We buy equipment for a group of municipal drainage authorities.
Our crews need a hand-pushed pipe milling robot to reopen branches after relining and to cut out roots, concrete and failed liner in house drains.

1. Supply 150 a year, at no more than 7,000 euros each with all tooling included.
2. Work in pipes DN100 to DN150. With the tool straight ahead, pass a relined bore of 90 mm. Follow bends of up to 90 degrees.
3. Cut straight ahead, up to square to the pipe, and at the crown of DN150. The operator raises and lowers the tool from the handle; if air is lost, it must leave the cut by itself.
4. Carry 2 N m at the tool continuously and 4 N m at peak, at 500 to 2,900 rpm. Our drive unit slips at 4 N m.
5. Withstand 200 N of hand feed, 400 N of pull to free a stuck robot, and 200 N along or across the tool.
6. Fit our equipment:
   - tools with a 3/8-24 UNF female thread, up to 46 mm wide, 47 mm tall and 0.25 kg;
   - a drive unit with an 8 mm flexible shaft, its casing ending in a 14 mm ferrule with two slots 2.1 mm wide, 11.5 mm across and 1.8 mm from its end;
   - push rods with an M16 x 1.5 male thread and a nose 10 mm wide and 8 mm long, which bring air at 8 to 10 bar, 150 l/min;
   - a four-pole M8 camera lead, 12 V.
7. Show a lit colour picture of the work. The lens must be cleaned without pulling the robot out.
8. Be sealed to IP68; drains hold water and grit.
9. Weigh no more than 2.8 kg.
10. Use standard bearings, seals and screws, open to competing suppliers. Crews must change the flexible shaft on site with hand tools.
11. Bidders normally have milling, turning, sheet-metal and assembly shops, with suppliers for castings, mouldings, gears, springs, heat treatment, plating, rubber and electronics.

**Design reasoning**

## What the pipe and the tool demand

Positions count from the lift axis, with the body axis 40 mm above the floor.

- Power at peak is 4 N m × 2,900 rpm × 2π/60 = 1.2 kW. It comes from outside, so the robot only has to carry rotation round bends and through the arm.
- 200 N at the end of a 47 mm tool acts 88.5 mm from the head's pivot: 17.7 N m. With 4 N m of drive reaction, the head's lock sees about 22 N m.
- The cutting torque also acts on the arm. I choose its direction so that it draws the tool out of the cut. The lift must then beat 4 N m plus the arm's weight.

## Four choices of layout

| Question | Option | Result |
|---|---|---|
| Drive through the arm | Flexible shaft to the spindle | A 90° bend at 85 mm radius takes 134 mm; the arm has 78. Rejected |
| | Mitre gears at the pivots, spur gears between | Turns on the pivot axes at any angle. Chosen |
| Lift | One piston | The area of two 20 mm pistons needs 28.3 mm. Under the 14 mm drive room, with 2 mm walls, it reaches 39.3 mm below the axis, 11.8 mm lower than two. Rejected |
| | Two 20 mm pistons, one each side | Module ends 27.5 mm below the axis. Chosen |
| Bends | One cross joint | Bends at a point, where the shaft needs 134 mm. Rejected |
| | Rubber hose with wire helix | 139 mm free / 85 mm radius = 94°. Chosen |
| Housings | Stainless steel | The cheeks alone hold about 100 cm³; 5.3 g/cm³ more adds 0.5 kg and breaks 2.8 kg. Rejected |
| | Aluminium | 2.45 kg in all. Chosen |

The price includes tooling, and 150 a year would have to repay every die. The housings are therefore milled from plate and bar. Four identical bought mitre gears also cost less than special bevel gears.

## Carrying 4 N m past two pivots

The pivots stand 78 mm apart. One idler between 18-tooth pinions of module 1 would need 60 teeth and measure 62 mm, while the cheek's waist is 36.4 mm high. Two idlers of 30 teeth fit: 24 + 30 + 24 = 78 mm. The ratio is 1:1.

Tooth force is 4 N m / 9 mm = 444 N. Flank pressure is estimated at 1,050 MPa on the spurs and 1,160 MPa on the mitres, so the gears are case-hardened. The mitres have a D-bore, because their hub leaves only 2 mm round the 8 mm shaft.

The spindle runs in a 608 behind its gear and a 6901 behind a lip seal. Its weakest section is the 8.2 mm undercut behind the thread: 200 N × 46 mm / 54 mm³ = 170 MPa, or about 245 MPa with the notch. It is hardened right through.

The flexible shaft ends in a 6.35 mm square, which slides 8 mm each way in a drive sleeve. Bending the hose therefore puts only sliding friction on the gears.

## Lifting against the cut

Each piston gives 236 N at 7.5 bar, less about 12 N of seal drag. Its spring takes 43 N at rest and 67 N at the 46° stop. The rods act on pins 19 mm from the axis:

- down: 2 × (224 − 43) × 16.5 mm = 6.0 N m;
- at 46°: 2 × (224 − 67) × 18.3 mm = 5.7 N m.

With 4 N m of cutting torque and about 0.8 N m of weight, some 1.2 N m is left with the arm down, or about 7 N at the end of the longest tool, before friction in the pivots. The operator's push does most of the feeding.

A relief cartridge opens at 7.5 bar, once the arm stands at its stop or stalls, and feeds a 1.5 mm jet across the lens. One air line thus does both jobs, but the lens is blown only with the lift at full pressure.

## Setting the head's angle

A screw with a hardened 4.75 mm dog enters one of five holes, 22.5° apart from 0 to 90°. The dog carries 22 N m / 19 mm = 1,160 N by its form. A friction clamp would depend on clean, dry faces.

## Feed, wheels and tail

A hollow flexible shaft 16 mm wide carries push, pull, twist and air from the rods. Its buckling load is estimated at 640 N against 200 N of feed.

Two domed discs of 58 mm are cambered 11° to meet the round pipe. They carry the tail; the front has no wheels and slides on the pipe's floor. At the tail, a horseshoe key holds the drive casing by its slots while the shaft coupling turns inside.

## Materials and processes

| Pieces | Material | Process and what it asks |
|---|---|---|
| Cheeks, centre block, knuckle, head, piston and rear modules | Aluminium 6061-T6 | Milled; seats reached from few sides |
| Camera module, output housing | Aluminium 6061-T6 | Turned, then milled |
| Input cartridge, hose spigots, discs, camera insert | Aluminium 6061-T6 | Turned |
| Spindle, input shaft, push rods, index screw | Stainless 420 | Turned, hardened; bearing seats and rod shanks ground |
| Pinion shafts, idlers | 16MnCr5 | Turned, hobbed, case-hardened, ground |
| Drive sleeve, idler axles, stop screw | 42CrMo4 | Turned from heat-treated bar |
| Pistons, glands, pivot bushes, disc sleeves | Phosphor bronze | Turned; off-axis holes on the mill |
| Caps, plugs, couplings, nipple, adapter sleeve, camera case | Stainless 303 | Turned |
| Crimped collars and ferrules, adapter housing | Stainless 304 | Turned, thin where crimped |
| Casing key | Stainless 304 | Laser-cut |
| Return springs | Spring steel | Coiled, ends ground |
| Window ring; LED board | Acetal; FR4 | Turned; etched |

Bought parts include nine ball bearings in four sizes, two HK1010 needle bearings, lip seals, O-rings, mitre gears, camera, hose and flexible shaft.

## Lines through the sleeve

The shaft's casing runs in a PTFE guide tube. The 4 mm air tube and 3 mm camera cable lie round it in two loose turns, so bending barely changes their length. Neither crosses a pivot. The cable's slack lets the camera come out forward to be unplugged.

## Assembly and service

1. Build spindle, input shaft and both pivot gearboxes on the bench, pressing the ball bearings on by their inner rings.
2. Set knuckle and head into the centre block, then add the near cheek, idlers and far cheek.
3. Fit the spindle's housing, the index and stop screws and the input cartridge, then the camera module and the tested piston module.
4. Plug in sleeve and rear module, with the lines laid round the guide tube.
5. Plug in the camera from the front. Slide in the shaft and casing from the tail; fit key, cap and discs. Grease and test for leaks.

To change the shaft, the crew opens the cap and set screws and draws shaft and casing out backwards. The sleeve stays closed.

## Check against the brief

| Need | Verdict |
|---|---|
| 150 a year, 7,000 euros | Not costed. Milled housings without dies and four identical mitre gears serve it, but machining, bought parts and tooling have to be priced before release |
| DN100 to DN150, 90 mm bore | Met with the head straight: the whole cross-section fits a circle of 84 mm |
| 90° bends | To be tested. The sleeve bends 94°, but the stiff front is about 250 mm long without a tool and may not pass tight DN100 bends. The arm must be raised into the bend; whether the camera and piston modules must also become shorter has to be worked out |
| Straight ahead to square | Missed in DN100: at 90° a 47 mm tool stands 88 mm above the body axis, and the crown at most 70. Met in a 125 mm bore with tools up to 45 mm tall: 41.5 + 45 = 86.5 mm, where 87.9 is free over the edges of a 46 mm tool; the full 47 mm misses there. No spindle is short enough to cure DN100; would the buyer accept tools up to 45 mm tall in DN125, tools up to 18 mm tall and 30 mm wide in DN100, which stand at 41.5 + 18 = 59.5 mm where a front flat on the floor leaves 63 over their edges, and no square cuts in a relined 90 mm bore, whose crown may be as low as 54? |
| Crown of DN150 | Met in a 150 mm bore with tools 21 mm tall or more; shorter ones miss it. With the front on the pipe's floor, the crown is about 118 mm above the body axis, and the tool's seat reaches 97. For short tools, take out the stop screw: at 60° the seat reaches about 108. The springs then take 75 N each and leave 2 × (224 − 75) × 16.5 mm = 4.9 N m of lift, to be tested against 4 N m of cutting and the weight of arm and tool |
| Raise and lower from the handle | To be tested at 4 N m: the margin above is thin, and pivot friction takes part of it. Lowering relies on the springs of the next row: upright, the weight of arm and tool helps them; upside down, it is missed for now |
| Leaves the cut without air | Missed: the return isn't sure. With the arm down the springs give 2 × 43 N × 16.5 mm = 1.4 N m, or 1.0 after seal drag; upside down, the largest tool and arm weigh against it with about 0.8. Pivot friction may eat the 0.2 left, so the springs must be stiffer, and the pistons wider to keep the lift; their sizes, and a larger piston module that still passes the 90 mm bore, have to be worked out |
| 2 N m continuous, 4 peak, 500 to 2,900 rpm | To be tested. Estimated bearing life is 4,500 h at 2 N m and 560 h at 4. The arm has no cooling but the pipe's water, so its temperature at 2 N m and 2,900 rpm has to be worked out |
| 200 N feed, 400 N pull, 200 N on the tool | Spindle met against yield: about 255 MPa with notch and torque, where hardened 420 yields at about 1,300. Its fatigue in water has to be worked out, as has the sleeve's stretch and squeeze against the 8 mm of slide; the whole load path to be tested |
| Tools, drive unit, rods, camera lead | Interfaces met: 3/8-24 UNF, 8 mm coupling and casing key, M16 x 1.5, M8. Air flow through the narrow fittings to be tested |
| Picture and lens cleaning | Camera and LED board fitted; light and jet to be tested, and the jet works only with the lift at full pressure |
| IP68 | To be tested; which depth and time does the buyer ask for? |
| 2.8 kg | Met: 2.45 kg |
| Standard wearing parts | Met for rolling bearings, seals and most screws; the bronze bushes and the index and stop screws are made. Would the buyer take these from open drawings? |
| Shaft changed on site | Met by layout, with hexagon keys |

## Weak return and long front: still to be redrawn

The model that follows keeps the 43 N springs, 20 mm pistons and long front. The return without air, the DN100 bends, the price and the buyer's answers on square cuts, on IP68 and on the made bushes and screws hold up release.

design.py (build123d, millimetres) builds the pieces and their assembly, and ends with product, the parts list, where each made piece names the folder of its shop programs. Its other words: bodies: what moves as one, the first standing still; joins: how the copies of a body hold; joints: a tree, each at 0 in the pose drawn; after: joints that move first; stops: copies that meet at the end of a range; loops: pins that close a linkage; couples: gears, screws, belts and cables; rolls: how it runs on the floor; springs: their two ends; cables: drawn only; order: each copy with the way it comes from, and how far; show: about six seconds of the product at work; stands: false if it is held, hung or bolted down; comes_out: pulls right out; along: threaded on before the wire is fixed; yearly: how many are made in a year; spec: the ratings, loads, sizes and flows of such a product; drives: what moves each axis; tools: tool points with their payload. Part 1 of 4:

FILE: design.py
"""Hand-pushed, shaft-driven pipe milling robot for DN100 to DN150.

x runs across the robot, y along it toward the tail, z up. Sizes along the body count from the lift axis and the body axis.
"""
import functools
from math import acos, asin, atan2, cos, degrees, hypot, pi, radians, sin, sqrt, tan
from typing import NamedTuple

from build123d import *


# ---- Axes
AXIS_Z = 40  # body axis over the floor
ARM = 78  # lift axis to preset axis
PRESET = 45
PRESET_STEP = 22.5  # five places from 0 to 90
LIFT = 46  # with the yellow stop screw
FREE_LIFT = 60  # the pistons' reach without a stop screw
FLEX = 90  # bend of the sleeve, any way

# ---- Fits
RUN = 0.05  # running and slip fits, off the shaft
COATED_RUN = 0.1  # the same in a hard-anodised bore, which the coat closes by 0.04
SLIP, TIGHT, PIN_PRESS = 0.02, 0.01, 0.02  # off spigots; on the m5 seats of the ball bearings, which have C3 clearance; off the reamer, for pressed pins
BUSH_PRESS, DOWEL_PLAY = 0.04, 0.03
LEAD, RING_LEAD = 0.4, 30  # lead-in chamfers; the angle of the cones that lead O-rings in
COARSE = {2.5: 0.45, 3: 0.5, 4: 0.7, 5: 0.8, 6: 1}
FINE, RELIEF = 1, 1.5  # pitch of the large threads, and the length of their reliefs
POINT, JIG_POINT = 140, 118  # drills on mill and lathe, and on the drill press
RING_W, RING_DEPTH = 1.4, 0.8  # groove for an O-ring of 1 mm cord
SEAL_W, SEAL_DEPTH = 2, 1.2  # and of 1.5 mm cord
CLIP_T, CLIP_W, CLIP_DEPTH = 1, 1.1, 0.3  # snap rings without lugs, and their grooves

# ---- Cheeks and centre block
CHEEK_IN, CHEEK_T = 15.5, 16
CHEEK_OUT = CHEEK_IN + CHEEK_T
LOBE_R, NOSE_R, WAIST_R = 24.5, 24, 105
BEVEL = 2.3
NOSE_FLAT_R, NOSE_SLOPE = 8.4, 25  # the flat face ends in a rounded wedge, bevelled at 45 degrees
NEAR_SCREWS = [(-48.5, 7), (-53.5, -6), (-29, -11)]
FAR_SCREWS = [(y, z) for y in (-9, -39, -69) for z in (-12.3, 12.3)]  # in the nooks between the gears
NEAR_DOWEL, BLIND_DOWEL = (-57.5, -14.5), (-31, 4)
DOWEL_D, DOWEL_SEAT = 4, 5.5
NEAR_SINK, FAR_SINK = 4.5, 1.9  # cheek screws, under the face
GREASE_Y, GREASE_D, GREASE_L, GREASE_SINK = -22, 10, 8, 0.3  # DIN 906 M10 x 1
BLOCK_R, FRONT_R, BLOCK_SET = 22.5, 22, 0.5  # hollows for knuckle and head, and how far the block lies under the cheeks' edge
HORN_ANGLE, CHIN_Y = 42, -61.5
STOP_SLOT, STOP_SEAT_R, STOP_SEAT_DEPTH = 21, 4, 0.9  # the stop face cradles the stop screw's head
INDEX_ANGLE, INDEX_SEAT, INDEX_NECK, INDEX_TIP, INDEX_FLOOR = 28, 32.5, 25.5, 16.5, 16  # radial to the preset axis
INDEX_D, INDEX_HEAD_D, INDEX_HEAD_H, INDEX_DOG = 6, 8.5, 3, 4.8
INDEX_SOCKET = (3, INDEX_HEAD_H, 1.8)  # across flats, face, depth
INDEX_SPOT_D = 6  # spot face of the index hole that lies on the head's flat flank
NECK = 1.4  # thread relief under the heads of the made screws

# ---- Pivots
HALF = 15.4  # half width of head and knuckle
TRACK_R, TRACK_W, TRACK_DEPTH = 15.25, 4, 0.8  # a ring groove in their far faces runs clear of the case screws' tips
HUB_R = 21.5
TRUNNION_D, TRUNNION_END, FAR_BUSH_D = 21, 20, 23.5  # the far trunnion; its bush lets the pinion pass
CAP_TRUNNION_D, CAP_END, NEAR_BUSH_D = 24, 22.5, 27
BUSH_L = 4.5
RING_X, RING_SINK = 17, 1.75  # the trunnions' O-rings are squeezed an eighth only, so that the arm returns
CAP_D, CAP_IN, CAP_T, CAP_PCD = 38, 13.4, 2, 31.5
CAP_SEAL_D, CAP_SEAL_DEPTH, CAP_SPIGOT = 26.4, 0.75, 1.2  # recess for an O-ring 24 x 1, and the lip inside it
CAP_CONE = 1.6  # hollows the lip, 0.5 clear of the mitre gear's back cone
CAP_ANGLES = (70, 180, 290)  # from the spindle or input shaft; the cap fits one way only
CAVITY_X = 6  # floor of the room for the cross shaft's mitre gear
CROSS_BEARING, CROSS_BEARING_X, LIP_D, SHIM_D = (6, 19, 6), 15.5, 16, 10  # 626, in the cap; the gear slides over its journal
NEEDLE_BEARING, NEEDLE_SEAT = (10, 14, 10), 13.97  # HK1010 in an R6 bore, in the far trunnion
POCKET_D, POCKET_X = 25, 24  # grease room behind the near bushes

# ---- Gears
SHAFT_D, GEAR_FLAT = 8, 3.2  # the mitre gears have a D-bore, its flat so far from the axis; a keyway would leave them no rim
MITRE_M, MITRE_Z, MITRE_FACE, MITRE_D = 1.25, 18, 5.5, 23.6
MITRE_FRONT, MITRE_BACK, MITRE_HUB = 7, 13.5, 12  # from the cones' apex
MITRE_ROOM, MITRE_ROOM_AT, TOE_ROOM, TOE_ROOM_AT = 24, 8, 19.4, 5
SPUR_M, SPUR_Z, IDLER_Z, BACKLASH = 1, 18, 30, 0.08
SPUR_IN, PINION_OUT, IDLER_OUT = 20.3, 26.8, 27.3
IDLER_Y = [-SPUR_M * ((SPUR_Z + IDLER_Z) / 2 + k * IDLER_Z) for k in range(2)]
IDLER_BEARING, IDLER_BORE = (8, 22, 7), 21.985  # 608 in an N7 bore
IDLER_ROOT_D, IDLER_ROOT_X, IDLER_AXLE_END, IDLER_BOSS_D = 12, 16.3, 29.7, 11
PLATE_R, PLATE_HALF, PLATE_SLOPE, PLATE_BLEND = 14.2, 16.4, 10, 20  # the centre block's gear plate
PLATE_T, PLATE_GAP, PLATE_RING_X = 4.5, 0.1, 17
CASE_GAP = 0.4  # round the gears

# ---- Head and output module, along the spindle from the preset axis
HEAD_FACE, HEAD_HALF = 24, 20
NOSE_FACE, NOSE_HALF, NOSE_BEVEL = 37, 13.5, 2
BOSS_TIP_D, BOSS_D, BOSS_AT = 31, 39, 29.5
MODULE_SCREWS = [(x, v) for x in (-10.5, 10.5) for v in (-16.5, 16.5)]
MODULE_SEAT = 27
SHIELD_D, SHIELD_AT, SHIELD_T = 23.6, 36, 1.5
HEX_AF, HEX_TO = 11, 41.5
THREAD_D, THREAD_PITCH, THREAD_AT, TIP = 9.525, 25.4 / 24, HEX_TO + 2.8, 58  # 3/8-24 UNF
UNDERCUT_D, UNDERCUT_R = 8.2, 1  # behind the thread
CENTRE_D, CENTRE_DEPTH = 6.5, 1.5  # the recess in the spindle's tip
# The same stack serves the output module and the input cartridge
SPIGOT_D, SPIGOT_AT, JOURNAL_AT = 25, 14.3, 5.6
GEAR_BEARING, GEAR_BEARING_END = (8, 22, 7), MITRE_BACK + 7  # 608, right behind the mitre gear
MAIN_BEARING, MAIN_BEARING_AT, END_PLAY = (12, 24, 6), 25.5, 0.1  # 6901
MAIN_BEARING_END = MAIN_BEARING_AT + MAIN_BEARING[2]
OIL_SEAL, OIL_SEAL_AT = (16, 24, 4), MAIN_BEARING_END + 0.2  # two lips; the sprung one faces the water at the spindle, and the grease at the input shaft
CARTRIDGE_D, CARTRIDGE_STEP, CARTRIDGE_END, CARTRIDGE_RINGS = 28, 24, 38, (28.5, 34.3)

# ---- Sliding end of the flexible shaft
TAIL_D, TAIL_AT, TAIL_END = 9.5, 37, 46.5  # of the input shaft
DRIVE_PIN_D, DRIVE_PIN_L, DRIVE_PIN_Y = 3, 12, 42
DRIVE_D, SQUARE_AF, SQUARE_AT, DRIVE_END = 13, 6.35, 62, 76  # the 1/4 inch square of 8 mm flexible shafts
SLIDE = 8  # each way, as the sleeve is squeezed, stretched and bent
CORE_AT, CORE_ROUND_AT = TAIL_END + SLIDE, DRIVE_END + SLIDE + 1

# ---- Knuckle
KNUCKLE_END, KNUCKLE_R, ROUND_AT = 32, 23.7, 8
STRIP, SHOULDER_R = 10, 20.2
RAMP_Y, RAMP_END = -5.5, 35
STOP_Y, STOP_D, STOP_HEAD_D, STOP_HEAD_H, STOP_L = -2, 5, 7.5, 6.5, 5.5
STOP_SINK = 3.5  # so much of the head stands in a close bore, which takes the side load
STOP_SOCKET = (3, STOP_HEAD_H, 2.5)
VEE_AT = 19
CHANNEL_W, CHANNEL_AT, CHANNEL_SLOPE = 17, 5, 7.5  # frees the camera's view
LUG_Z, LUG_FROM, LUG_TO = -22, 21, 42.5  # at the flange the vee runs on down into a lug on each module, for a third screw
LUG_SCREW_Z, LUG_SLOPE, LUG_ROOM = -18, 13, 3  # it lies in line with the push rods, and is slanted so that a driver passes the hub

# ---- Camera module
BODY_R, BODY_TAPER, BODY_END, BODY_END_D = 24, 98, 104, 41
SEAM_Y, SEAM_W, SEAM_DEPTH = 91, 0.8, 0.4
VEE_FLOOR, VEE_END = -16, 81.5  # a 90 degree vee with a flat floor
KEEL_AT, KEEL_R, LEDGE_Z = 40, 3.1, -4.1  # behind the pilot the vee is cut back to a keel between the cylinders
KEEL_X, KEEL_Z, FIN_X, FIN_END, KEEL_GAP = 7.2, -8.5, 5.4, 68, 0.1
FIN_FLOOR = VEE_FLOOR - 0.3  # the fin stands clear, so that the screws draw the ledges shut on their O-rings
CAMERA_Y, CAMERA_Z, CAMERA_TILT = 31, 24.5, 13
CAMERA_D, CAMERA_L, HUMP_D = 12, 23, 14.4
CAMERA_SCREW_X, CAMERA_SCREW_Y, CAMERA_SCREW_DROP = 8.5, 44, 1
CABLE_WAY = 5
FLANGE_SCREW, FLANGE_GRIP, FLANGE_SCREW_L = (19.3, 8), 4.5, 12
FLANGE_SEAT = KNUCKLE_END + FLANGE_GRIP
SCALLOP_X, SCALLOP_W, SCALLOP_RAMP, SCALLOP_END = 16.3, 8.6, 61, 70
SLIT_Y, SLIT_W, SLIT_X, SLIT_Z = 48.5, 1.5, 13, 16
DRIVE_ROOM, DRIVE_ROOM_END, SHAFT_WAY = DRIVE_D + 1, DRIVE_END + 1, 9.5
BODY_FLOOR, STUB_AT, STUB_D, STUB_NECK_D, STUB_SCREW_Y = 92, 81, 13, 11.5, 85  # seat of the casing's end
GUIDE_D, GUIDE_BORE, GUIDE_AT = 16, 15, 88  # the tube that leads the casing through the sleeve
PORT_X, PORT_Y, VENT_Y, AIR_D, VENT_D = 11, 70.6, 47.2, 2.5, 1.2
LENS_Z = 14  # the lens jet's gallery
CROSS_Z, EXPANDER_D, EXPANDER_L, EXPANDER_SEAT = 10, 4, 4, 15.5  # the gallery between both cylinders' risers, and the shoulder that its plug is set against
EXPANDER_SPOT_D, EXPANDER_SPOT = 5, 20  # the spot face that its hole starts on
VALVE_D, VALVE_L = 5.5, 9
FACE_SEAL_D, FACE_SEAL_DEPTH = 5.5, 0.8  # recess for an O-ring 3 x 1
JET_D, JET_Y, JET_L, JET_SPOT_D = 1.5, 20, 7, 2.5  # the jet opens in a spot face
WINDOW_D, WINDOW_AT, WINDOW_T, CASE_BORE = 9.4, 0.8, 1.5, 10.5  # inside the camera
LED_GAP, BOARD_D, BOARD_T, BOARD_HOLE, LED_PAD = 1.2, 10.3, 0.8, 3.5, 3.6

# ---- Piston module
SADDLE_X, SADDLE_TOP, SADDLE_BOTTOM, SADDLE_R, SADDLE_BEVEL = 29, 3.5, -27.5, 5, 3.5
SADDLE_FRONT, SADDLE_KNEE, SADDLE_HEEL, SWING_R, WING_X = 14, -6, 77.5, 25.2, BODY_R + 0.1
SLANT_Y, SLANT_Z, SLANT_SEAT = 42.5, -10.5, 7  # screws at 45 degrees through the flat sides
SADDLE_SCREWS = [(0, 53), (0, 63)]  # from below
TROUGH_FLOOR, TROUGH_Z, TROUGH_R, TROUGH_END = -18, -17.5, 6.1, KEEL_AT + KEEL_R + 0.3  # room for the full vee and its lugs
PISTON_X, PISTON_Z, PISTON_D = 17.3, -15.8, 20
ROD_X, ROD_Z, ROD_D = 18.7, -18.9, 6  # off the pistons' axes, so that rods and springs pass under the slanted screws
ROD_OFFSET = hypot(ROD_X - PISTON_X, ROD_Z - PISTON_Z)
SPRING_OFFSET = 2.4  # from a piston's axis toward its rod, where the widest spring clears both the bore and the trough
SPRING_ROOM, SPRING_ROOM_AT, CYLINDER_AT = 15, 24, 46.5
GLAND_T, GLAND_L, NOSE_D = 1.5, 10.5, 11
PISTON_AT, PISTON_L, PISTON_NOSE, PISTON_RING = 65.5, 4.5, 5, 1.25
ROD_SCREW_D, ROD_SCREW_PITCH, ROD_SCREW_L = 5, 0.5, 5
PIN_R, PIN_ANGLE, PIN_D, PIN_L, PIN_X = 19, FREE_LIFT / 2, 5, 12, 16
PIN_Y, PIN_Z = PIN_R * sin(radians(PIN_ANGLE)), -PIN_R * cos(radians(PIN_ANGLE))
HOOK_W, HOOK_SLOT, HOOK_WEB = 6.2, PIN_D + 0.1, 3.3  # the push rod's head takes the thrust pin both ways
HOOK_L, HOOK_DROP, HOOK_ROOM = HOOK_SLOT + 2 * HOOK_WEB, 6.1, 14.5
NOTCH_R, NOTCH_X, NOTCH_FROM, NOTCH_TO = 15.5, 22, 5, 120  # room for a push rod; degrees from below
PORT_BORE, PORT_BORE_AT = 20.6, 69.3  # the piston's O-ring passes the air port free
PLUG_AT, PLUG_RING, PLUG_SEAT, PLUG_END, PLUG_D, PLUG_STUB = 71.2, 72.6, 74.8, 75.7, 21, 8
SPRING_WIRE, SPRING_D, SPRING_COILS, SPRING_FREE = 1.4, 14.5, 10.5, 66  # 43 N as fitted, 67 at the stop screw, 75 at full stroke
SPRING_L = PISTON_AT - SPRING_ROOM_AT - GLAND_T

# ---- Sleeve and rear module
HOSE_D, HOSE_BORE = 40, 32
COLLAR_OD, COLLAR_BORE, COLLAR_L = 41.5, 39.2, 12.5
HOSE_NECK_D, HOSE_NECK_L, HOSE_FLANGE, HOSE_WAY = 32, 8, 2, 27  # the spigots plug into the modules
LOCK_AT, LOCK_ANGLES, LOCK_D, LOCK_DEPTH = 4.8, (-30, 30), 4, 1.5  # two screws from below enter each neck
LOCK_SPOT_D, FRONT_SPOT_R, REAR_SPOT_R = 5, 21.5, 24  # their spot faces, from the body axis
HOSE_BARBS = [HOSE_FLANGE + 2 + 3 * k for k in range(3)]
REAR_AT, REAR_END = 268, 297
REAR_BOTTOM, REAR_SIDE, REAR_TOP_X, REAR_TOP = -22.5, 1, 19.5, 11
REAR_FLOOR = 276.5
DISC_Y, DISC_D, DISC_RIM, DISC_T, DOME_R = 279.5, 58, 3, 15.5, 40
CAMBER, AXLE_X, DISC_GAP = 11, 23.5, 0.5  # the domes face down and out, square to the pipe's wall
DISC_RECESS, DISC_HUB, AXLE_D, SLEEVE_BORE = 15, 11.5, 10, 6.2
AXLE_Z = DISC_D / 2 * cos(radians(CAMBER)) + (DISC_GAP + DISC_RIM) * sin(radians(CAMBER)) - AXIS_Z
BARB_X = 10.5
CABLE_COIL_R = 13.5  # the cable lies wide in the sleeve, and draws in as the camera comes out to be unplugged
GUIDE_END = 282
BREATHER, BREATHER_D, BREATHER_L, BREATHER_WAY = (-8.5, -11), 8, 10, 4  # the check valve that vents the sleeve
CONNECTOR_X, CONNECTOR_Z = -14, 0
CABLE_WAY_X, CABLE_WAY_D, CABLE_WAY_L = -11.7, 5, 6  # a pocket beside the connector's hole leads the cable in past the spigot's edge

# ---- Tail
CASING_D, CASING_BORE = 14, 9
FERRULE_D, FERRULE_L, CASING_SEAT, CASING_WAY = 16, 20, 11, CASING_D + 0.2
CASING_CRIMP = 0.8  # what the crimps take off the casing's diameter
ADAPTER_AT, ADAPTER_NECK_D, ADAPTER_NECK, ADAPTER_SPLIT, ADAPTER_D, ADAPTER_END, ADAPTER_END_D = 530, 18, 10, 549, 29, 586, 19
ADAPTER_THREAD, ADAPTER_THREAD_END, CAP_THREAD_L, CAP_CREST = 25, 555, 8, 10  # M25 x 1
CAP_BORE, CAP_LIP, CAP_MOUTH = 18, 3.5, CASING_WAY  # the drive unit's casing ends in a plain ferrule of 14, which passes the mouth
KEY_D, KEY_T, KEY_GAP, KEY_PLAY = 17.7, 2, 11.7, 0.2  # for two slots 2.1 wide and 11.5 across, 1.8 from that ferrule's end
TAIL_BEARING, TAIL_BEARING_AT = (12, 21, 5), 545.5  # 6801
COUPLING_AT = TAIL_BEARING_AT + TAIL_BEARING[2]
COUPLING_D, COUPLING_L, COUPLING_NOSE, COUPLING_WEB = 15, 27.5, 7, (14.3, 15.5)
COUPLING_BORE, SET_ANGLES = SHAFT_D + 0.1, (45, 135)  # screws a quarter turn apart press the core on the bore
COUPLING_SCREWS = [(y, a) for y in (6.5, 11.7, 18.5, 24) for a in SET_ANGLES]
SEAT_BORE, KEY_HOLE_D, SEAT_TOOTH_W = 15.6, 2.8, KEY_GAP - KEY_PLAY  # of the adapter's sleeve
GUARD_X, GUARD_Z, GUARD_SPLAY = 16.3, 2.5, 2
GUARD_D, GUARD_WIRE, GUARD_L = 16, 2, 64  # the push link's outer coil, between its ferrules
AIR_HOSE_D, AIR_HOSE_BORE, STEM_L, STEM_BORE, STEM_COLLAR = 6, 4, 15, 2.5, 4  # the hose lines the link's bore
STEM_BARBS, CRIMP_L, CRIMP_D = (4, 9), STEM_COLLAR + STEM_L, 17.5
CRIMP_NOSE_D, CRIMP_NOSE_L = 16.8, 10  # the nipple's ferrule tapers to its lip, so that the casing's ferrule passes it as the leader goes in or out
LINK_END_D, STEM_NECK_D, STEM_NECK_L = 15, 13.4, 2  # the link's ends are swaged, and the ferrule's lip hooks behind the stem's collar
TOOTH_D, TOOTH_W, FERRULE_TEETH = 14.2, 1, (7, 12, 17.5)  # as crimped they sink into the outer coil
NIPPLE_HEAD, NIPPLE_D, NIPPLE_STEP, NIPPLE_L, NIPPLE_BORE_L = 2, 11, 8, 12.4, 14.4  # it plugs into the rear module
NIPPLE_NOSE_D, NIPPLE_RING = 10, 11  # on the narrower nose, its O-ring passes the lock screw's hole free
DOG_SCREW_D, DOG_SCREW_L, DOG_D, DOG_L, DOG_AT, DOG_DEPTH = 6, 16, 4, 3, 4.5, 2.6  # ISO 4028; its dog takes pull and twist either way
GUARD_AT = NIPPLE_HEAD + CRIMP_L
ROD_THREAD, ROD_PITCH, ROD_THREAD_L, ROD_CORE_L = 16, 1.5, 15, 23  # M16 x 1.5
ROD_WAY, ROD_WAY_END, ROD_RING, ROD_LEAD = 10, 25, 30.5, 1  # the push rod's nose of 10 x 8 is sealed ahead of its thread and lock screws
FLARE_L, FLARE_D, FITTING_L, FITTING_D = 32, 20, 26, 24
FLARE_END = FLARE_L - 10
FITTING_AF, FITTING_FLATS = 21, 6
SEAM_D = CRIMP_D + (FLARE_D - CRIMP_D) * CRIMP_L / FLARE_END
ROD_SCREWS = [(FLARE_L + FITTING_L - 19.5, a) for a in (135, 225)]  # from below


class Drilling(NamedTuple):
    """A hole from its mouth along a direction. kind: drill, flat (flat bottom), ream, bore, tap or sink."""
    kind: str
    at: tuple
    along: tuple
    d: float
    depth: float
    through: bool = False
    fine: float = 0
    point: float = POINT

    @property
    def pitch(self):
        return self.fine or COARSE[self.d]


def polar(r, angle):
    return r * cos(radians(angle)), r * sin(radians(angle))


def step(point, way, distance):
    return tuple(Vector(point) + Vector(way).normalized() * distance)


def outline(*corners):
    """A closed outline of corners (u, v), or (u, v, size) with a chamfer, or a radius if the size is negative."""
    with BuildSketch() as sketch:
        Polygon(*[c[:2] for c in corners], align=None)
        for u, v, size in (c for c in corners if len(c) > 2):
            corner = sketch.vertices().sort_by_distance((u, v, 0))[0]
            chamfer(corner, size) if size > 0 else fillet(corner, -size)
    face = sketch.face()
    return face if face.normal_at().Z > 0 else -face


def section(*corners):
    """Half the section of a round piece about z, from corners (diameter, z)."""
    return Plane.XZ * outline(*[(c[0] / 2, *c[1:]) for c in corners])


def groove(outer, root, at, width):
    """Corners of a groove, with z rising."""
    return [(outer, at), (root, at), (root, at + width), (outer, at + width)]


def holes(drillings):
    """What the drillings take away."""
    solids = []
    for h in drillings:
        core = h.d - h.pitch if h.kind == "tap" else h.d
        tip = core / 2 / tan(radians(h.point / 2))
        if h.kind == "sink":
            rows = [(h.d, 0), (h.d - 4, 2), (0, 2)]
        elif h.through or h.kind in ("flat", "bore"):
            rows = [(h.d, 0), (h.d, h.depth), (0, h.depth)]
        elif h.kind == "ream":
            rows = [(h.d, 0), (h.d, h.depth), (h.d - 0.2, h.depth), (h.d - 0.2, h.depth + 0.6), (0, h.depth + 0.6)]
        elif h.kind == "tap":
            rows = [(h.d, 0), (h.d, h.depth), (core, h.depth), (core, h.depth + 2 * h.pitch), (0, h.depth + 2 * h.pitch + tip)]
        else:
            rows = [(h.d, 0), (h.d, h.depth), (0, h.depth + tip)]
        solids.append(Plane(h.at, z_dir=h.along) * Solid.revolve(section((0, 0), *rows), 360, Axis.Z))
    return solids


def lead_in(at, along, d):
    return Drilling("sink", at, along, d + 2 * LEAD, 0)


def ring_lead(at, along, large, small):
    """The cone that leads an O-ring from a wide bore, which ends at that point, into a narrow one."""
    length = (large - small) / 2 / tan(radians(RING_LEAD))
    return Plane(at, z_dir=along) * Solid.revolve(section((0, 0), (large, 0), (small, length), (0, length)), 360, Axis.Z)


def side_plane(x):
    """Sketches on it are drawn in (y, z) and extrude toward +x."""
    return Plane.YZ.offset(x)


def cross_plane(y):
    """Sketches on it are drawn in (x, z) and extrude toward -y."""
    return Plane.XZ.offset(-y)


X, Y, Z = (1, 0, 0), (0, 1, 0), (0, 0, 1)
NX, NY, NZ = (-1, 0, 0), (0, -1, 0), (0, 0, -1)

# ---------------------------------------------------------------- Arm

WAIST_Y = -(ARM ** 2 + (LOBE_R + WAIST_R) ** 2 - (NOSE_R + WAIST_R) ** 2) / (2 * ARM)
WAIST_Z = sqrt((LOBE_R + WAIST_R) ** 2 - WAIST_Y ** 2)
PIVOTS = [(0, 0), (-ARM, 0)]


def cheek_outline():
    """Two lobes and a hollow waist."""
    rear, front = degrees(atan2(WAIST_Z, WAIST_Y)), degrees(atan2(WAIST_Z, WAIST_Y + ARM))
    (ry, rz), (fy, fz) = polar(LOBE_R, rear), polar(NOSE_R, front)
    with BuildSketch() as sketch:
        with BuildLine():
            ThreePointArc((ry, -rz), (LOBE_R, 0), (ry, rz))
            ThreePointArc((fy - ARM, fz), (-ARM - NOSE_R, 0), (fy - ARM, -fz))
            for s in (1, -1):
                ThreePointArc((ry, s * rz), (WAIST_Y, s * (WAIST_Z - WAIST_R)), (fy - ARM, s * fz))
        make_face()
    face = sketch.face()
    return face if face.normal_at().Z > 0 else -face


def nose_outline(r):
    """The rounded wedge of the nose."""
    y, z = polar(r, 90 + NOSE_SLOPE)
    far = (2 * LOBE_R, z + (2 * LOBE_R + ARM - y) * tan(radians(NOSE_SLOPE)))
    with BuildSketch() as sketch:
        with BuildLine():
            ThreePointArc((y - ARM, z), (-ARM - r, 0), (y - ARM, -z))
            Polyline((y - ARM, -z), (far[0], -far[1]), far, (y - ARM, z))
        make_face()
    return sketch.face()


def notch_outline():
    """The sector that a push rod sweeps, open at the rim"""
    reach = 2 * LOBE_R
    with BuildSketch() as sketch:
        add(outline((0, 0), *[polar(reach, a - 90) for a in (NOTCH_FROM, (NOTCH_FROM + NOTCH_TO) / 2, NOTCH_TO)]))
        Circle(NOTCH_R, mode=Mode.SUBTRACT)
        fillet(sketch.vertices().sort_by_distance((0, 0, 0))[:2], 2.2)
    return sketch.face()


def plate_outline(gap=0.0):
    """The gear plate, convex all round for its O-ring; with a gap, its recess in the far cheek"""
    r, half = PLATE_R + gap, PLATE_HALF + gap
    y, z = polar(r, 90 - PLATE_SLOPE)
    knee = y - (half - z) / tan(radians(PLATE_SLOPE))
    with BuildSketch() as sketch:
        with BuildLine():
            ThreePointArc((y, z), (r, 0), (y, -z))
            ThreePointArc((-ARM - y, z), (-ARM - r, 0), (-ARM - y, -z))
            for s in (1, -1):
                Polyline((y, s * z), (knee, s * half), (-ARM - knee, s * half), (-ARM - y, s * z))
        make_face()
        fillet(sketch.vertices().filter_by(lambda v: abs(v.Y) > half - 0.01), PLATE_BLEND + gap)
    face = sketch.face()
    return face if face.normal_at().Z > 0 else -face


@functools.cache
def cheek_blank():
    with BuildPart() as cheek:
        extrude(side_plane(CHEEK_IN) * cheek_outline(), CHEEK_T, dir=X)
        chamfer(cheek.faces().sort_by(Axis.X)[-1].edges(), BEVEL)
        extrude(side_plane(CHEEK_IN - 1) * nose_outline(NOSE_FLAT_R + CHEEK_T + 1), CHEEK_T + 2, dir=X, taper=45, mode=Mode.INTERSECT)
        extrude(side_plane(CHEEK_IN) * notch_outline(), NOTCH_X - CHEEK_IN, dir=X, mode=Mode.SUBTRACT)
    return cheek.part


def cheek_holes(side, screws, head, shank, sink):
    out, inward = (side, 0, 0), (-side, 0, 0)
    return [
        *[Drilling("flat", (side * CHEEK_OUT, y, z), inward, head, sink) for y, z in screws],
        *[Drilling("drill", (side * CHEEK_OUT, y, z), inward, shank, CHEEK_T, True) for y, z in screws],
        Drilling("ream", (side * NOTCH_X, PIN_Y, PIN_Z), out, PIN_D - PIN_PRESS, PIN_X + PIN_L - NOTCH_X),
    ]


# Fresh grease goes from the plug through knuckle, gear case and head, and out where the output module was taken off
GREASE_DUCT = Drilling("drill", (CHEEK_IN, 7.8, 0), (1, -3.5, 0), 2.5, 29, True)
GREASE_DEPTH = GREASE_SINK + GREASE_L + RELIEF
NEAR_CHEEK_HOLES = [
    *cheek_holes(1, NEAR_SCREWS, 7.4, 4.4, NEAR_SINK),
    Drilling("flat", (CHEEK_OUT, GREASE_Y, 0), NX, GREASE_D - FINE, GREASE_DEPTH + 2 * FINE),
    Drilling("tap", (CHEEK_OUT, GREASE_Y, 0), NX, GREASE_D, GREASE_DEPTH, True, FINE),
    Drilling("ream", (CHEEK_IN, *NEAR_DOWEL), X, DOWEL_D + DOWEL_PLAY, CHEEK_T, True),
    Drilling("ream", (CHEEK_IN, *BLIND_DOWEL), X, DOWEL_D + DOWEL_PLAY, DOWEL_SEAT),
    *[h for p in PIVOTS for h in (
        Drilling("bore", (CHEEK_IN, *p), X, NEAR_BUSH_D, BUSH_L), Drilling("flat", (CHEEK_IN, *p), X, POCKET_D, POCKET_X - CHEEK_IN), lead_in((CHEEK_IN, *p), X, NEAR_BUSH_D))],
]
PLATE_X, IDLER_ROOM, IDLER_BOSS_X = CHEEK_IN + PLATE_T, SPUR_M * (IDLER_Z + 2) + 2 * CASE_GAP, IDLER_OUT + END_PLAY
FAR_CHEEK_HOLES = [
    *cheek_holes(-1, FAR_SCREWS, 6.2, 3.3, FAR_SINK),
    *[Drilling("flat", (-PLATE_X, *p), NX, SPUR_M * (SPUR_Z + 2) + 2 * CASE_GAP, PINION_OUT + 0.3 - PLATE_X) for p in PIVOTS],
    *[h for y in IDLER_Y for h in (
        Drilling("flat", (-PLATE_X, y, 0), NX, IDLER_ROOM - 1, IDLER_BOSS_X - PLATE_X),
        Drilling("ream", (-IDLER_BOSS_X, y, 0), NX, IDLER_BEARING[0] + DOWEL_PLAY, IDLER_AXLE_END + 0.2 - IDLER_BOSS_X))],
]


def make_near_cheek():
    with BuildPart() as cheek:
        add(cheek_blank())
        add(holes([*NEAR_CHEEK_HOLES, GREASE_DUCT]), mode=Mode.SUBTRACT)
    return cheek.part


def make_far_cheek():
    """Seats on the gear plate, and holds the idlers' axles."""
    with BuildPart() as cheek:
        add(mirror(cheek_blank(), Plane.YZ, mode=Mode.PRIVATE))
        extrude(side_plane(-CHEEK_IN) * plate_outline(PLATE_GAP), PLATE_T, dir=NX, mode=Mode.SUBTRACT)
        chamfer(cheek.faces().sort_by(Axis.X)[-1].inner_wires().sort_by(SortBy.LENGTH)[-1].edges(), LEAD)
        with BuildSketch(side_plane(-PLATE_X)):  # only the bearings' inner rings meet the cheek
            with Locations(*[(y, 0) for y in IDLER_Y]):
                Circle(IDLER_ROOM / 2)
                Circle(IDLER_BOSS_D / 2, mode=Mode.SUBTRACT)
        extrude(amount=PLATE_X - IDLER_OUT - CASE_GAP, mode=Mode.SUBTRACT)
        add(holes(FAR_CHEEK_HOLES), mode=Mode.SUBTRACT)
    return cheek.part


INDEX_WAY = (0, *polar(1, INDEX_ANGLE))
# With the arm at the stop: the stop face and the axis of its seat, square to the lift axis
STOP_FACE, STOP_SEAT = (polar(STOP_HEAD_D / 2 - STOP_Y - depth, 180 + LIFT) for depth in (STOP_SEAT_DEPTH, STOP_SEAT_R))
BLOCK_HOLES = [
    *[Drilling("tap", (CHEEK_IN, *p), NX, 4, 10) for p in NEAR_SCREWS],
    *[Drilling("ream", (CHEEK_IN, *p), NX, DOWEL_D - PIN_PRESS, DOWEL_SEAT) for p in (NEAR_DOWEL, BLIND_DOWEL)],
    # in the gear plate
    *[Drilling("tap", (-PLATE_X, *p), X, 3, PLATE_T + 1, p[0] != -ARM / 2) for p in FAR_SCREWS],
    *[h for p in PIVOTS for h in (Drilling("bore", (-PLATE_X, *p), X, FAR_BUSH_D, PLATE_T, True), lead_in((-PLATE_X, *p), X, FAR_BUSH_D))],
    *[h for y in IDLER_Y for h in (Drilling("bore", (-PLATE_X, y, 0), X, IDLER_ROOT_D, PLATE_X - IDLER_ROOT_X), lead_in((-PLATE_X, y, 0), X, IDLER_ROOT_D))],
    Drilling("flat", step((0, -ARM, 0), INDEX_WAY, INDEX_SEAT + 14), step((0, 0, 0), INDEX_WAY, -1), INDEX_HEAD_D + 0.1, 14),
    Drilling("tap", step((0, -ARM, 0), INDEX_WAY, INDEX_SEAT), step((0, 0, 0), INDEX_WAY, -1), INDEX_D, INDEX_SEAT - FRONT_R, True),
]


def block_outline():
    """Follows the cheeks' waist between the hollows for knuckle and head."""
    horn, lean = polar(BLOCK_R, 180 - HORN_ANGLE), 3.6
    start = polar(FRONT_R, lean)
    with BuildSketch() as sketch:
        add(outline((horn[0], -LOBE_R), (horn[0], LOBE_R), (CHIN_Y, LOBE_R), (CHIN_Y, -LOBE_R)))
        with Locations((WAIST_Y, WAIST_Z), (WAIST_Y, -WAIST_Z)):
            Circle(WAIST_R + BLOCK_SET, mode=Mode.SUBTRACT)
        Circle(BLOCK_R, mode=Mode.SUBTRACT)
        with Locations((-ARM, 0)):
            Circle(FRONT_R, mode=Mode.SUBTRACT)
        # room for the upright head
        add(outline((-ARM, 0), (start[0] - ARM, start[1]), (start[0] - ARM - LOBE_R * tan(radians(lean)), start[1] + LOBE_R), (-ARM, 2 * LOBE_R)), mode=Mode.SUBTRACT)
    return sketch.face()


def make_centre_block():
    with BuildPart() as block:
        extrude(side_plane(-CHEEK_IN) * block_outline(), 2 * CHEEK_IN, dir=X)
        # the face that meets the stop screw
        with BuildSketch(Plane((0, *STOP_FACE), x_dir=X, z_dir=(0, *polar(1, LIFT)))):
            Rectangle(STOP_SLOT, 4 * LOBE_R)
        extrude(amount=LOBE_R, mode=Mode.SUBTRACT)
        with BuildSketch(Plane((0, *STOP_SEAT), x_dir=X, z_dir=(0, *polar(1, 90 + LIFT)))):
            Circle(STOP_SEAT_R)
        extrude(amount=2 * LOBE_R, mode=Mode.SUBTRACT)
        # the gear plate closes the gear case, and carries the far bushes and the idlers' axles; the far cheek's rim stands clear of the block
        with BuildSketch(side_plane(-CHEEK_IN)):
            Rectangle(2 * ARM, 2 * LOBE_R)
            add(plate_outline(), mode=Mode.SUBTRACT)
        extrude(amount=PLATE_GAP, mode=Mode.SUBTRACT)
        extrude(side_plane(-CHEEK_IN) * plate_outline(), PLATE_T, dir=NX)
        with BuildSketch(side_plane(-PLATE_RING_X)):
            add(plate_outline(1))
            add(plate_outline(PLATE_GAP - SEAL_DEPTH), mode=Mode.SUBTRACT)
        extrude(amount=-SEAL_W, mode=Mode.SUBTRACT)
        add(holes(BLOCK_HOLES), mode=Mode.SUBTRACT)
    return block.part


def pivot_bush(bore, seat):
    """Its bore closes by 0.02 as it is pressed in, and is sized again in place"""
    with BuildPart() as bush:
        revolve(section((bore, 0, LEAD), (seat + BUSH_PRESS, 0, LEAD), (seat + BUSH_PRESS, BUSH_L, LEAD), (bore, BUSH_L, LEAD)), Axis.Z)
    return bush.part


def make_near_bush():
    return pivot_bush(CAP_TRUNNION_D, NEAR_BUSH_D)


def make_far_bush():
    return pivot_bush(TRUNNION_D, FAR_BUSH_D)


def socket(af, z, depth):
    """A hexagon socket in a face at z that looks up."""
    with BuildPart() as key:
        with BuildSketch(Plane.XY.offset(z)):
            RegularPolygon(af / 2, 6, major_radius=False)
        extrude(amount=-depth)
    return key.part


def broached_socket(af, z, depth):
    """The socket with its drilled pilot."""
    return [socket(af, z, depth), *holes([Drilling("drill", (0, 0, z), NZ, af - 0.05, depth + 0.2)])]


def make_index_screw():
    """Its hardened dog enters one of the head's five holes; it is drawn tight on its head, which a close bore supports"""
    neck, tip, dog = INDEX_NECK - INDEX_SEAT, INDEX_TIP - INDEX_SEAT, INDEX_DOG - RUN
    with BuildPart() as screw:
        revolve(section((0, tip), (dog, tip, LEAD), (dog, neck), (INDEX_D, neck + 0.6), *groove(INDEX_D, INDEX_D - 1.3, -NECK, NECK)[:-1],
                        (INDEX_HEAD_D, 0), (INDEX_HEAD_D, INDEX_HEAD_H, LEAD), (0, INDEX_HEAD_H)), Axis.Z)
        add(broached_socket(*INDEX_SOCKET), mode=Mode.SUBTRACT)
    return screw.part


def make_stop_screw():
    with BuildPart() as screw:
        revolve(section((0, -STOP_L), (STOP_D, -STOP_L, 0.5), *groove(STOP_D, STOP_D - 1.1, -NECK, NECK)[:-1], (STOP_HEAD_D, 0), (STOP_HEAD_D, STOP_HEAD_H, LEAD),
                        (0, STOP_HEAD_H)), Axis.Z)
        add(broached_socket(*STOP_SOCKET), mode=Mode.SUBTRACT)
    return screw.part


# ---------------------------------------------------------------- Head and knuckle

def trunnion_corners(bush, end):
    return [(bush - RUN, HALF), *groove(bush - RUN, bush - RING_SINK, RING_X, RING_W), (bush - RUN, end, LEAD)]


def trunnion():
    """The far trunnion, which is one with its housing"""
    face = section((0, HALF), *trunnion_corners(TRUNNION_D, TRUNNION_END), (0, TRUNNION_END))
    return Plane((0, 0, 0), z_dir=NX) * Solid.revolve(face, 360, Axis.Z)


def screw_track():
    """What is cut from the far face"""
    inner, outer = 2 * TRACK_R - TRACK_W, 2 * TRACK_R + TRACK_W
    face = section((inner, HALF - TRACK_DEPTH), (outer, HALF - TRACK_DEPTH), (outer, HALF), (inner, HALF))
    return Plane((0, 0, 0), z_dir=NX) * Solid.revolve(face, 360, Axis.Z)


def gearbox_holes(shaft, face):
    """From the cap's side, and from the face; shaft is the angle of the spindle or input shaft in (y, z)"""
    mouth, inward = (HALF, 0, 0), (0, *[round(v) for v in polar(-1, shaft)])
    at = lambda height: step((0, 0, 0), inward, -height)
    floor = SPIGOT_AT - 0.3
    return [
        Drilling("bore", mouth, NX, CAP_D, HALF - CAP_IN),
        Drilling("flat", mouth, NX, CAP_SEAL_D, HALF - CAP_IN + CAP_SEAL_DEPTH),
        Drilling("flat", mouth, NX, MITRE_ROOM, HALF - CAVITY_X),
        Drilling("ream", (CAVITY_X, 0, 0), NX, NEEDLE_SEAT, CAVITY_X + TRUNNION_END, True), lead_in((-TRUNNION_END, 0, 0), X, NEEDLE_SEAT),
        *[Drilling("tap", (CAP_IN, *polar(CAP_PCD / 2, shaft + a)), NX, 2.5, 5) for a in CAP_ANGLES],
        Drilling("bore", at(face), inward, SPIGOT_D, face - floor),
        Drilling("flat", at(floor), inward, MITRE_ROOM, floor - MITRE_ROOM_AT),
        Drilling("flat", at(MITRE_ROOM_AT), inward, TOE_ROOM, MITRE_ROOM_AT - TOE_ROOM_AT),
    ]


INDEX_PLACES = [90 + 180 - INDEX_ANGLE - k * PRESET_STEP for k in range(5)]
INDEX_HOLES = [Drilling("drill", (0, *polar(INDEX_NECK, 180 - a)), (0, *polar(-1, 180 - a)), INDEX_DOG, INDEX_NECK - INDEX_FLOOR, point=JIG_POINT)
               for a in INDEX_PLACES]
INDEX_SPOT = Drilling("flat", INDEX_HOLES[-1].at, INDEX_HOLES[-1].along, INDEX_SPOT_D, INDEX_NECK - HUB_R)
HEAD_HOLES = [
    *gearbox_holes(90, HEAD_FACE),
    Drilling("flat", (0, 0, HEAD_FACE), NZ, SPIGOT_D + 2.6, FACE_SEAL_DEPTH),  # for the output module's O-ring
    *[Drilling("tap", (x, v, HEAD_FACE), NZ, 3, 6) for x, v in MODULE_SCREWS],
]


def head_outline():
    touch = degrees(atan2(HEAD_FACE, HEAD_HALF) - acos(HUB_R / hypot(HEAD_FACE, HEAD_HALF)))
    v, s = polar(HUB_R, touch)
    with BuildSketch() as sketch:
        with BuildLine():
            ThreePointArc((-v, s), (0, -HUB_R), (v, s))
            Polyline((v, s), (HEAD_HALF, HEAD_FACE), (-HEAD_HALF, HEAD_FACE), (-v, s))
        make_face()
    return sketch.face()


def make_head():
    """z along the spindle, from the preset axis."""
    with BuildPart() as head:
        extrude(side_plane(-HALF) * head_outline(), 2 * HALF, dir=X)
        add(trunnion())
        add([screw_track(), *holes([*HEAD_HOLES, INDEX_SPOT, *INDEX_HOLES])], mode=Mode.SUBTRACT)
    return head.part


CAP_HOLES = [h for a in CAP_ANGLES for h in (
    Drilling("drill", (*polar(CAP_PCD / 2, a), CAP_IN + CAP_T), NZ, 2.8, CAP_T, True), Drilling("sink", (*polar(CAP_PCD / 2, a), CAP_IN + CAP_T), NZ, 5.6, 0))]


def clip_groove(bore, at):
    """Corners of a snap ring's groove in a bore, with z falling."""
    return groove(bore, bore + 2 * CLIP_DEPTH, at, CLIP_W)[::-1]


def make_trunnion_cap():
    """The near trunnion, which closes the gearbox and locates the pinion shaft; z from the centre plane"""
    seat, seat_end, lip, lip_d = CROSS_BEARING[1], CROSS_BEARING_X + CROSS_BEARING[2], CAP_IN - CAP_SPIGOT, MITRE_ROOM - 0.1
    with BuildPart() as cap:
        revolve(section((seat + 2 * CAP_CONE, lip), (lip_d, lip, 0.3), (lip_d, CAP_IN), (CAP_D - SLIP, CAP_IN, 0.3), (CAP_D - SLIP, CAP_IN + CAP_T), *trunnion_corners(CAP_TRUNNION_D, CAP_END),
                        (LIP_D, CAP_END), (LIP_D, seat_end), (seat, seat_end), *clip_groove(seat, CROSS_BEARING_X - CLIP_W), (seat, lip + CAP_CONE)), Axis.Z)
        add(holes(CAP_HOLES), mode=Mode.SUBTRACT)
    return cap.part


def stack_corners(end):
    """The bore of the output housing and the input cartridge, from its mouth back to the spigot: the step takes a push, the snap ring a pull"""
    wide, narrow, ledge = MAIN_BEARING[1], GEAR_BEARING[1], MAIN_BEARING_AT - END_PLAY
    return [(wide, end, 0.3), (wide, ledge), (narrow, ledge), *clip_groove(narrow, GEAR_BEARING_END), (narrow, SPIGOT_AT, 0.3), (SPIGOT_D - SLIP, SPIGOT_AT, LEAD)]


OUTPUT_BLANK_D = 2 * hypot(HALF, HEAD_HALF) + 1
OUTPUT_HOLES = [h for x, v in MODULE_SCREWS for h in (
    Drilling("flat", (x, v, NOSE_FACE), NZ, 6, NOSE_FACE - MODULE_SEAT), Drilling("drill", (x, v, MODULE_SEAT), NZ, 3.4, MODULE_SEAT - HEAD_FACE, True))]


def output_section():
    return section(*stack_corners(NOSE_FACE), (SPIGOT_D - SLIP, HEAD_FACE), (OUTPUT_BLANK_D, HEAD_FACE), (OUTPUT_BLANK_D, NOSE_FACE))


@functools.cache
def output_skin():
    """The short output module: a wedge with a round boss."""
    with BuildPart() as nose:
        extrude(side_plane(-HALF) * outline((-HEAD_HALF, SPIGOT_AT), (HEAD_HALF, SPIGOT_AT), (HEAD_HALF, HEAD_FACE), (NOSE_HALF, NOSE_FACE), (-NOSE_HALF, NOSE_FACE), (-HEAD_HALF, HEAD_FACE)), 2 * HALF, dir=X)
        revolve(section((0, HEAD_FACE), (BOSS_D, HEAD_FACE), (BOSS_D, BOSS_AT), (BOSS_TIP_D, NOSE_FACE), (0, NOSE_FACE)), Axis.Z)
        extrude(Plane.XZ * outline((-HALF, 0), (HALF, 0), (HALF, NOSE_FACE, NOSE_BEVEL), (-HALF, NOSE_FACE, NOSE_BEVEL)), BOSS_D, both=True, mode=Mode.INTERSECT)
    return nose.part


def make_output_housing():
    with BuildPart() as nose:
        add(output_skin())
        revolve(output_section(), Axis.Z, mode=Mode.INTERSECT)
        add(holes(OUTPUT_HOLES), mode=Mode.SUBTRACT)
    return nose.part


def make_input_cartridge():
    """Carries the input shaft, and centres the camera module on the knuckle.
    It is a slip fit, so that its bearings stay free, and medium-strength retaining compound keeps it from turning"""
    d, end = CARTRIDGE_D - SLIP, CARTRIDGE_END - RUN
    rings = [c for at in CARTRIDGE_RINGS for c in groove(d, CARTRIDGE_D - 2 * RING_DEPTH, at, RING_W)]
    with BuildPart() as cartridge:
        revolve(section(*stack_corners(end), (SPIGOT_D - SLIP, CARTRIDGE_STEP), (d, CARTRIDGE_STEP, LEAD), *rings, (d, end, LEAD)), Axis.Z)
    return cartridge.part


FLAT_X, FLAT_END = GEAR_FLAT - SLIP, MITRE_BACK + 0.2


def gear_flat(start, end):
    """What is cut from a shaft's +x side. It runs out at the end that the gear comes from, and so clocks it before the press begins"""
    with BuildPart() as flat:
        extrude(side_plane(FLAT_X) * outline((-SHAFT_D, start), (SHAFT_D, start), (SHAFT_D, end), (-SHAFT_D, end)), SHAFT_D, dir=X)
    return flat.part


def journal_corners():
    """The inner end of the spindle and the input shaft"""
    end, seat, free = SHAFT_D + TIGHT, MAIN_BEARING[0] + TIGHT, MAIN_BEARING[0] - 0.4
    return [(0, JOURNAL_AT), (end, JOURNAL_AT, LEAD), (end, GEAR_BEARING_END), (free, GEAR_BEARING_END), (free, MAIN_BEARING_AT - 1), (seat, MAIN_BEARING_AT - 0.5),
            (seat, MAIN_BEARING_END), (OIL_SEAL[0], MAIN_BEARING_END, 0.5)]


UNDERCUT_END = THREAD_AT - (THREAD_D - UNDERCUT_D) / 2

def make_spindle():
    """Hardened right through; the undercut behind its thread is rounded against fatigue."""
    face, corners = SHIELD_AT + SHIELD_T, HEX_AF / cos(pi / 6)
    with BuildPart() as spindle:
        revolve(section(*journal_corners(), (OIL_SEAL[0], SHIELD_AT), (SHIELD_D, SHIELD_AT), (SHIELD_D, face, 0.3), (corners + 0.3, face), (corners + 0.3, HEX_TO),
                        (UNDERCUT_D, HEX_TO, -UNDERCUT_R), (UNDERCUT_D, UNDERCUT_END, -UNDERCUT_R), (THREAD_D, THREAD_AT), (THREAD_D, TIP, 0.8), (0, TIP)), Axis.Z)
        with BuildSketch(Plane.XY.offset(face)):
            Circle(corners)
            RegularPolygon(HEX_AF / 2, 6, major_radius=False, rotation=30, mode=Mode.SUBTRACT)
        extrude(amount=HEX_TO - face, mode=Mode.SUBTRACT)
        add([gear_flat(0, FLAT_END), *holes([Drilling("drill", (0, 0, TIP), NZ, CENTRE_D, CENTRE_DEPTH)])], mode=Mode.SUBTRACT)
    return spindle.part


def set_screw_holes(places, d, wall):
    return [Drilling("tap", (*polar(d / 2, a), z), (*polar(-1, a), 0), 4, wall + 2, True) for z, a in places]


def drive_pin_hole(outer, d):
    return Drilling("ream", (outer / 2, 0, DRIVE_PIN_Y), NX, d, outer, True)


TAIL_PIN_HOLE, DRIVE_PIN_HOLE = drive_pin_hole(TAIL_D, DRIVE_PIN_D - PIN_PRESS), drive_pin_hole(DRIVE_D, DRIVE_PIN_D + DOWEL_PLAY)


def make_input_shaft():
    with BuildPart() as shaft:
        revolve(section(*journal_corners(), (OIL_SEAL[0], TAIL_AT, 0.3), (TAIL_D - DOWEL_PLAY, TAIL_AT), (TAIL_D - DOWEL_PLAY, TAIL_END, LEAD), (0, TAIL_END)), Axis.Z)
        add([gear_flat(0, FLAT_END), *holes([TAIL_PIN_HOLE])], mode=Mode.SUBTRACT)
    return shaft.part


def make_drive_sleeve():
    """Pinned to the input shaft; the flexible shaft's square end slides in it"""
    with BuildPart() as sleeve:
        revolve(section((TAIL_D, TAIL_AT, LEAD), (DRIVE_D, TAIL_AT, LEAD), (DRIVE_D, DRIVE_END, LEAD), (SQUARE_AF - RUN, DRIVE_END, 1.5), (SQUARE_AF - RUN, SQUARE_AT), (TAIL_D, SQUARE_AT)), Axis.Z)
        with BuildSketch():
            Rectangle(SQUARE_AF, SQUARE_AF)
        extrude(amount=DRIVE_END, mode=Mode.SUBTRACT)
        add(holes([DRIVE_PIN_HOLE]), mode=Mode.SUBTRACT)
    return sleeve.part


def flank(module, teeth, r):
    """Half the angle of an involute tooth at radius r."""
    pitch, alpha = module * teeth / 2, radians(20)
    roll = acos(min(pitch * cos(alpha) / r, 1))
    return (pi * module / 2 - BACKLASH) / (2 * pitch) + tan(alpha) - alpha - tan(roll) + roll


def toothed(teeth, rows):
    """A wheel's outline, with a tooth on +x, from rows (radius, half angle) up the flank: root, foot, middle, tip."""
    def at(k, row, s):
        return polar(row[0], degrees(2 * pi * k / teeth + s * row[1]))
    root, foot, middle, tip = rows
    with BuildSketch() as sketch:
        with BuildLine():
            for k in range(teeth):
                for s in (-1, 1):
                    Line(at(k, root, s), at(k, foot, s))
                    ThreePointArc(at(k, foot, s), at(k, middle, s), at(k, tip, s))
                ThreePointArc(at(k, tip, -1), at(k, tip, 0), at(k, tip, 1))
                ThreePointArc(at(k, root, 1), at(k + 0.5, root, 0), at(k + 1, root, -1))
        make_face()
    return sketch.face()


def tooth_rows(module, teeth):
    pitch = module * teeth / 2
    return [(r, flank(module, teeth, r)) for r in (pitch - 1.25 * module, pitch * cos(radians(20)), pitch + 0.15 * module, pitch + module)]


def flatted_bore():
    with BuildSketch() as sketch:
        Circle(SHAFT_D / 2)
        with Locations((GEAR_FLAT, 0)):
            Rectangle(SHAFT_D, SHAFT_D, align=(Align.MIN, Align.CENTER), mode=Mode.SUBTRACT)
    return sketch.face()


PINION_AT, PINION_SEAT = -CROSS_BEARING_X - CROSS_BEARING[2], 0.2 - MITRE_BACK
PINION_FLAT_END = 0.3 - MITRE_FRONT


def make_pinion_shaft():
    """The cross shaft of either pivot, with its pinion cut on it and the needles' race ground on it; z toward the far cheek.
    With the mitre gears on the near side, the spindle tightens its tool, and the cutting torque draws the arm out of the cut"""
    journal, seat, race = CROSS_BEARING[0] + TIGHT, SHAFT_D + TIGHT, NEEDLE_BEARING[0]
    with BuildPart() as shaft:
        revolve(section((0, PINION_AT), (journal, PINION_AT, LEAD), (journal, PINION_SEAT), (seat, PINION_SEAT, LEAD), (seat, -MITRE_FRONT),
                        (race, -MITRE_FRONT, 0.3), (race, SPUR_IN), (0, SPUR_IN)), Axis.Z)
        extrude(Plane.XY.offset(SPUR_IN) * toothed(SPUR_Z, tooth_rows(SPUR_M, SPUR_Z)), PINION_OUT - SPUR_IN, dir=Z)
        add(gear_flat(PINION_AT, PINION_FLAT_END), mode=Mode.SUBTRACT)
    return shaft.part


def make_idler():
    with BuildPart() as gear:
        extrude(Plane.XY.offset(SPUR_IN) * toothed(IDLER_Z, tooth_rows(SPUR_M, IDLER_Z)), IDLER_OUT - SPUR_IN, dir=Z)
        Cylinder(IDLER_BORE / 2, 2 * IDLER_OUT, mode=Mode.SUBTRACT)
        chamfer(gear.edges().filter_by(GeomType.CIRCLE).filter_by(lambda e: e.is_closed).sort_by(Axis.Z)[-1], LEAD)
    return gear.part


def make_idler_axle():
    """Its root is pressed into the gear plate, and its end stands in the far cheek; z from the centre plane"""
    root, journal = IDLER_ROOT_D + BUSH_PRESS, IDLER_BEARING[0]
    with BuildPart() as axle:
        revolve(section((0, IDLER_ROOT_X), (root, IDLER_ROOT_X, LEAD), (root, SPUR_IN), (journal, SPUR_IN), (journal, IDLER_AXLE_END, LEAD), (0, IDLER_AXLE_END)), Axis.Z)
    return axle.part


def vee_outline(reach=2 * BODY_R):
    """What lies above the vee between the camera module and the piston module."""
    foot = BODY_R + LUG_Z
    return outline((-foot, LUG_Z), (foot, LUG_Z), (reach, reach - BODY_R), (reach, reach), (-reach, reach), (-reach, reach - BODY_R))


def knuckle_outline():
    ramp = polar(HUB_R, 180 - RAMP_END)
    neck = sqrt(HUB_R ** 2 - VEE_FLOOR ** 2)
    with BuildSketch() as sketch:
        with BuildLine():
            ThreePointArc(ramp, (0, -HUB_R), (neck, VEE_FLOOR))
            Polyline((neck, VEE_FLOOR), (LUG_FROM, VEE_FLOOR), (LUG_FROM + VEE_FLOOR - LUG_Z, LUG_Z), (KNUCKLE_END, LUG_Z), (KNUCKLE_END, HUB_R), (RAMP_Y, HUB_R), ramp)
        make_face()
        fillet(sketch.vertices().filter_by(lambda v: abs(v.Y - VEE_FLOOR) < 0.01), 6.5)
    return sketch.face()


def shoulder_outline():
    """What is cut from the tongue beside the middle strip."""
    with BuildSketch() as sketch:
        add(outline((ROUND_AT, LOBE_R), (-LOBE_R, LOBE_R), (-LOBE_R, -LOBE_R), (ROUND_AT, -LOBE_R)))
        Circle(SHOULDER_R, mode=Mode.SUBTRACT)
        fillet(sketch.vertices().sort_by_distance((0, 0, 0))[:2], 1.6)
    return sketch.face()


JET_FROM = (PORT_X, JET_Y, LENS_Z)
JET_WAY = (Vector(0, CAMERA_Y, CAMERA_Z) - Vector(JET_FROM)).normalized()
LUG_POINT, LUG_WAY = (0, KNUCKLE_END, LUG_SCREW_Z), (0, *polar(1, LUG_SLOPE))
LUG_SEAT, LUG_OUT = step(LUG_POINT, LUG_WAY, -FLANGE_GRIP), step((0, 0, 0), LUG_WAY, -1)
JET_SPOT = Drilling("flat", step(JET_FROM, JET_WAY, 2 * JET_L), tuple(-JET_WAY), JET_SPOT_D, JET_L)
KNUCKLE_JIG_HOLES = [
    Drilling("drill", step(JET_FROM, JET_WAY, JET_L), tuple(-JET_WAY), JET_D, JET_L, point=JIG_POINT),  # blows across the window
    Drilling("drill", step(LUG_POINT, LUG_WAY, 0.5), LUG_OUT, 3.3, FLANGE_GRIP + 1, True),
]
STOP_SEAT_Z = HUB_R - STOP_SINK
KNUCKLE_HOLES = [
    *gearbox_holes(0, KNUCKLE_END),
    Drilling("bore", (0, KNUCKLE_END, 0), NY, CARTRIDGE_D, KNUCKLE_END - CARTRIDGE_STEP), lead_in((0, KNUCKLE_END, 0), NY, CARTRIDGE_D),
    Drilling("flat", (0, STOP_Y, HUB_R), NZ, STOP_HEAD_D + RUN, STOP_SINK), Drilling("tap", (0, STOP_Y, STOP_SEAT_Z), NZ, STOP_D, STOP_L + 1.2),
    *[Drilling("tap", (s * FLANGE_SCREW[0], KNUCKLE_END, FLANGE_SCREW[1]), NY, 3, 9, True) for s in (1, -1)],
    Drilling("drill", (PORT_X, KNUCKLE_END, LENS_Z), NY, AIR_D, KNUCKLE_END - JET_Y + 1),
]


def lug_notch():
    """The seat of the lug's screw, open forward and downward"""
    half = BODY_R / 2
    return Plane(LUG_SEAT, x_dir=X, z_dir=LUG_OUT) * outline((-half, LUG_ROOM), (-half, -half), (half, -half), (half, LUG_ROOM))
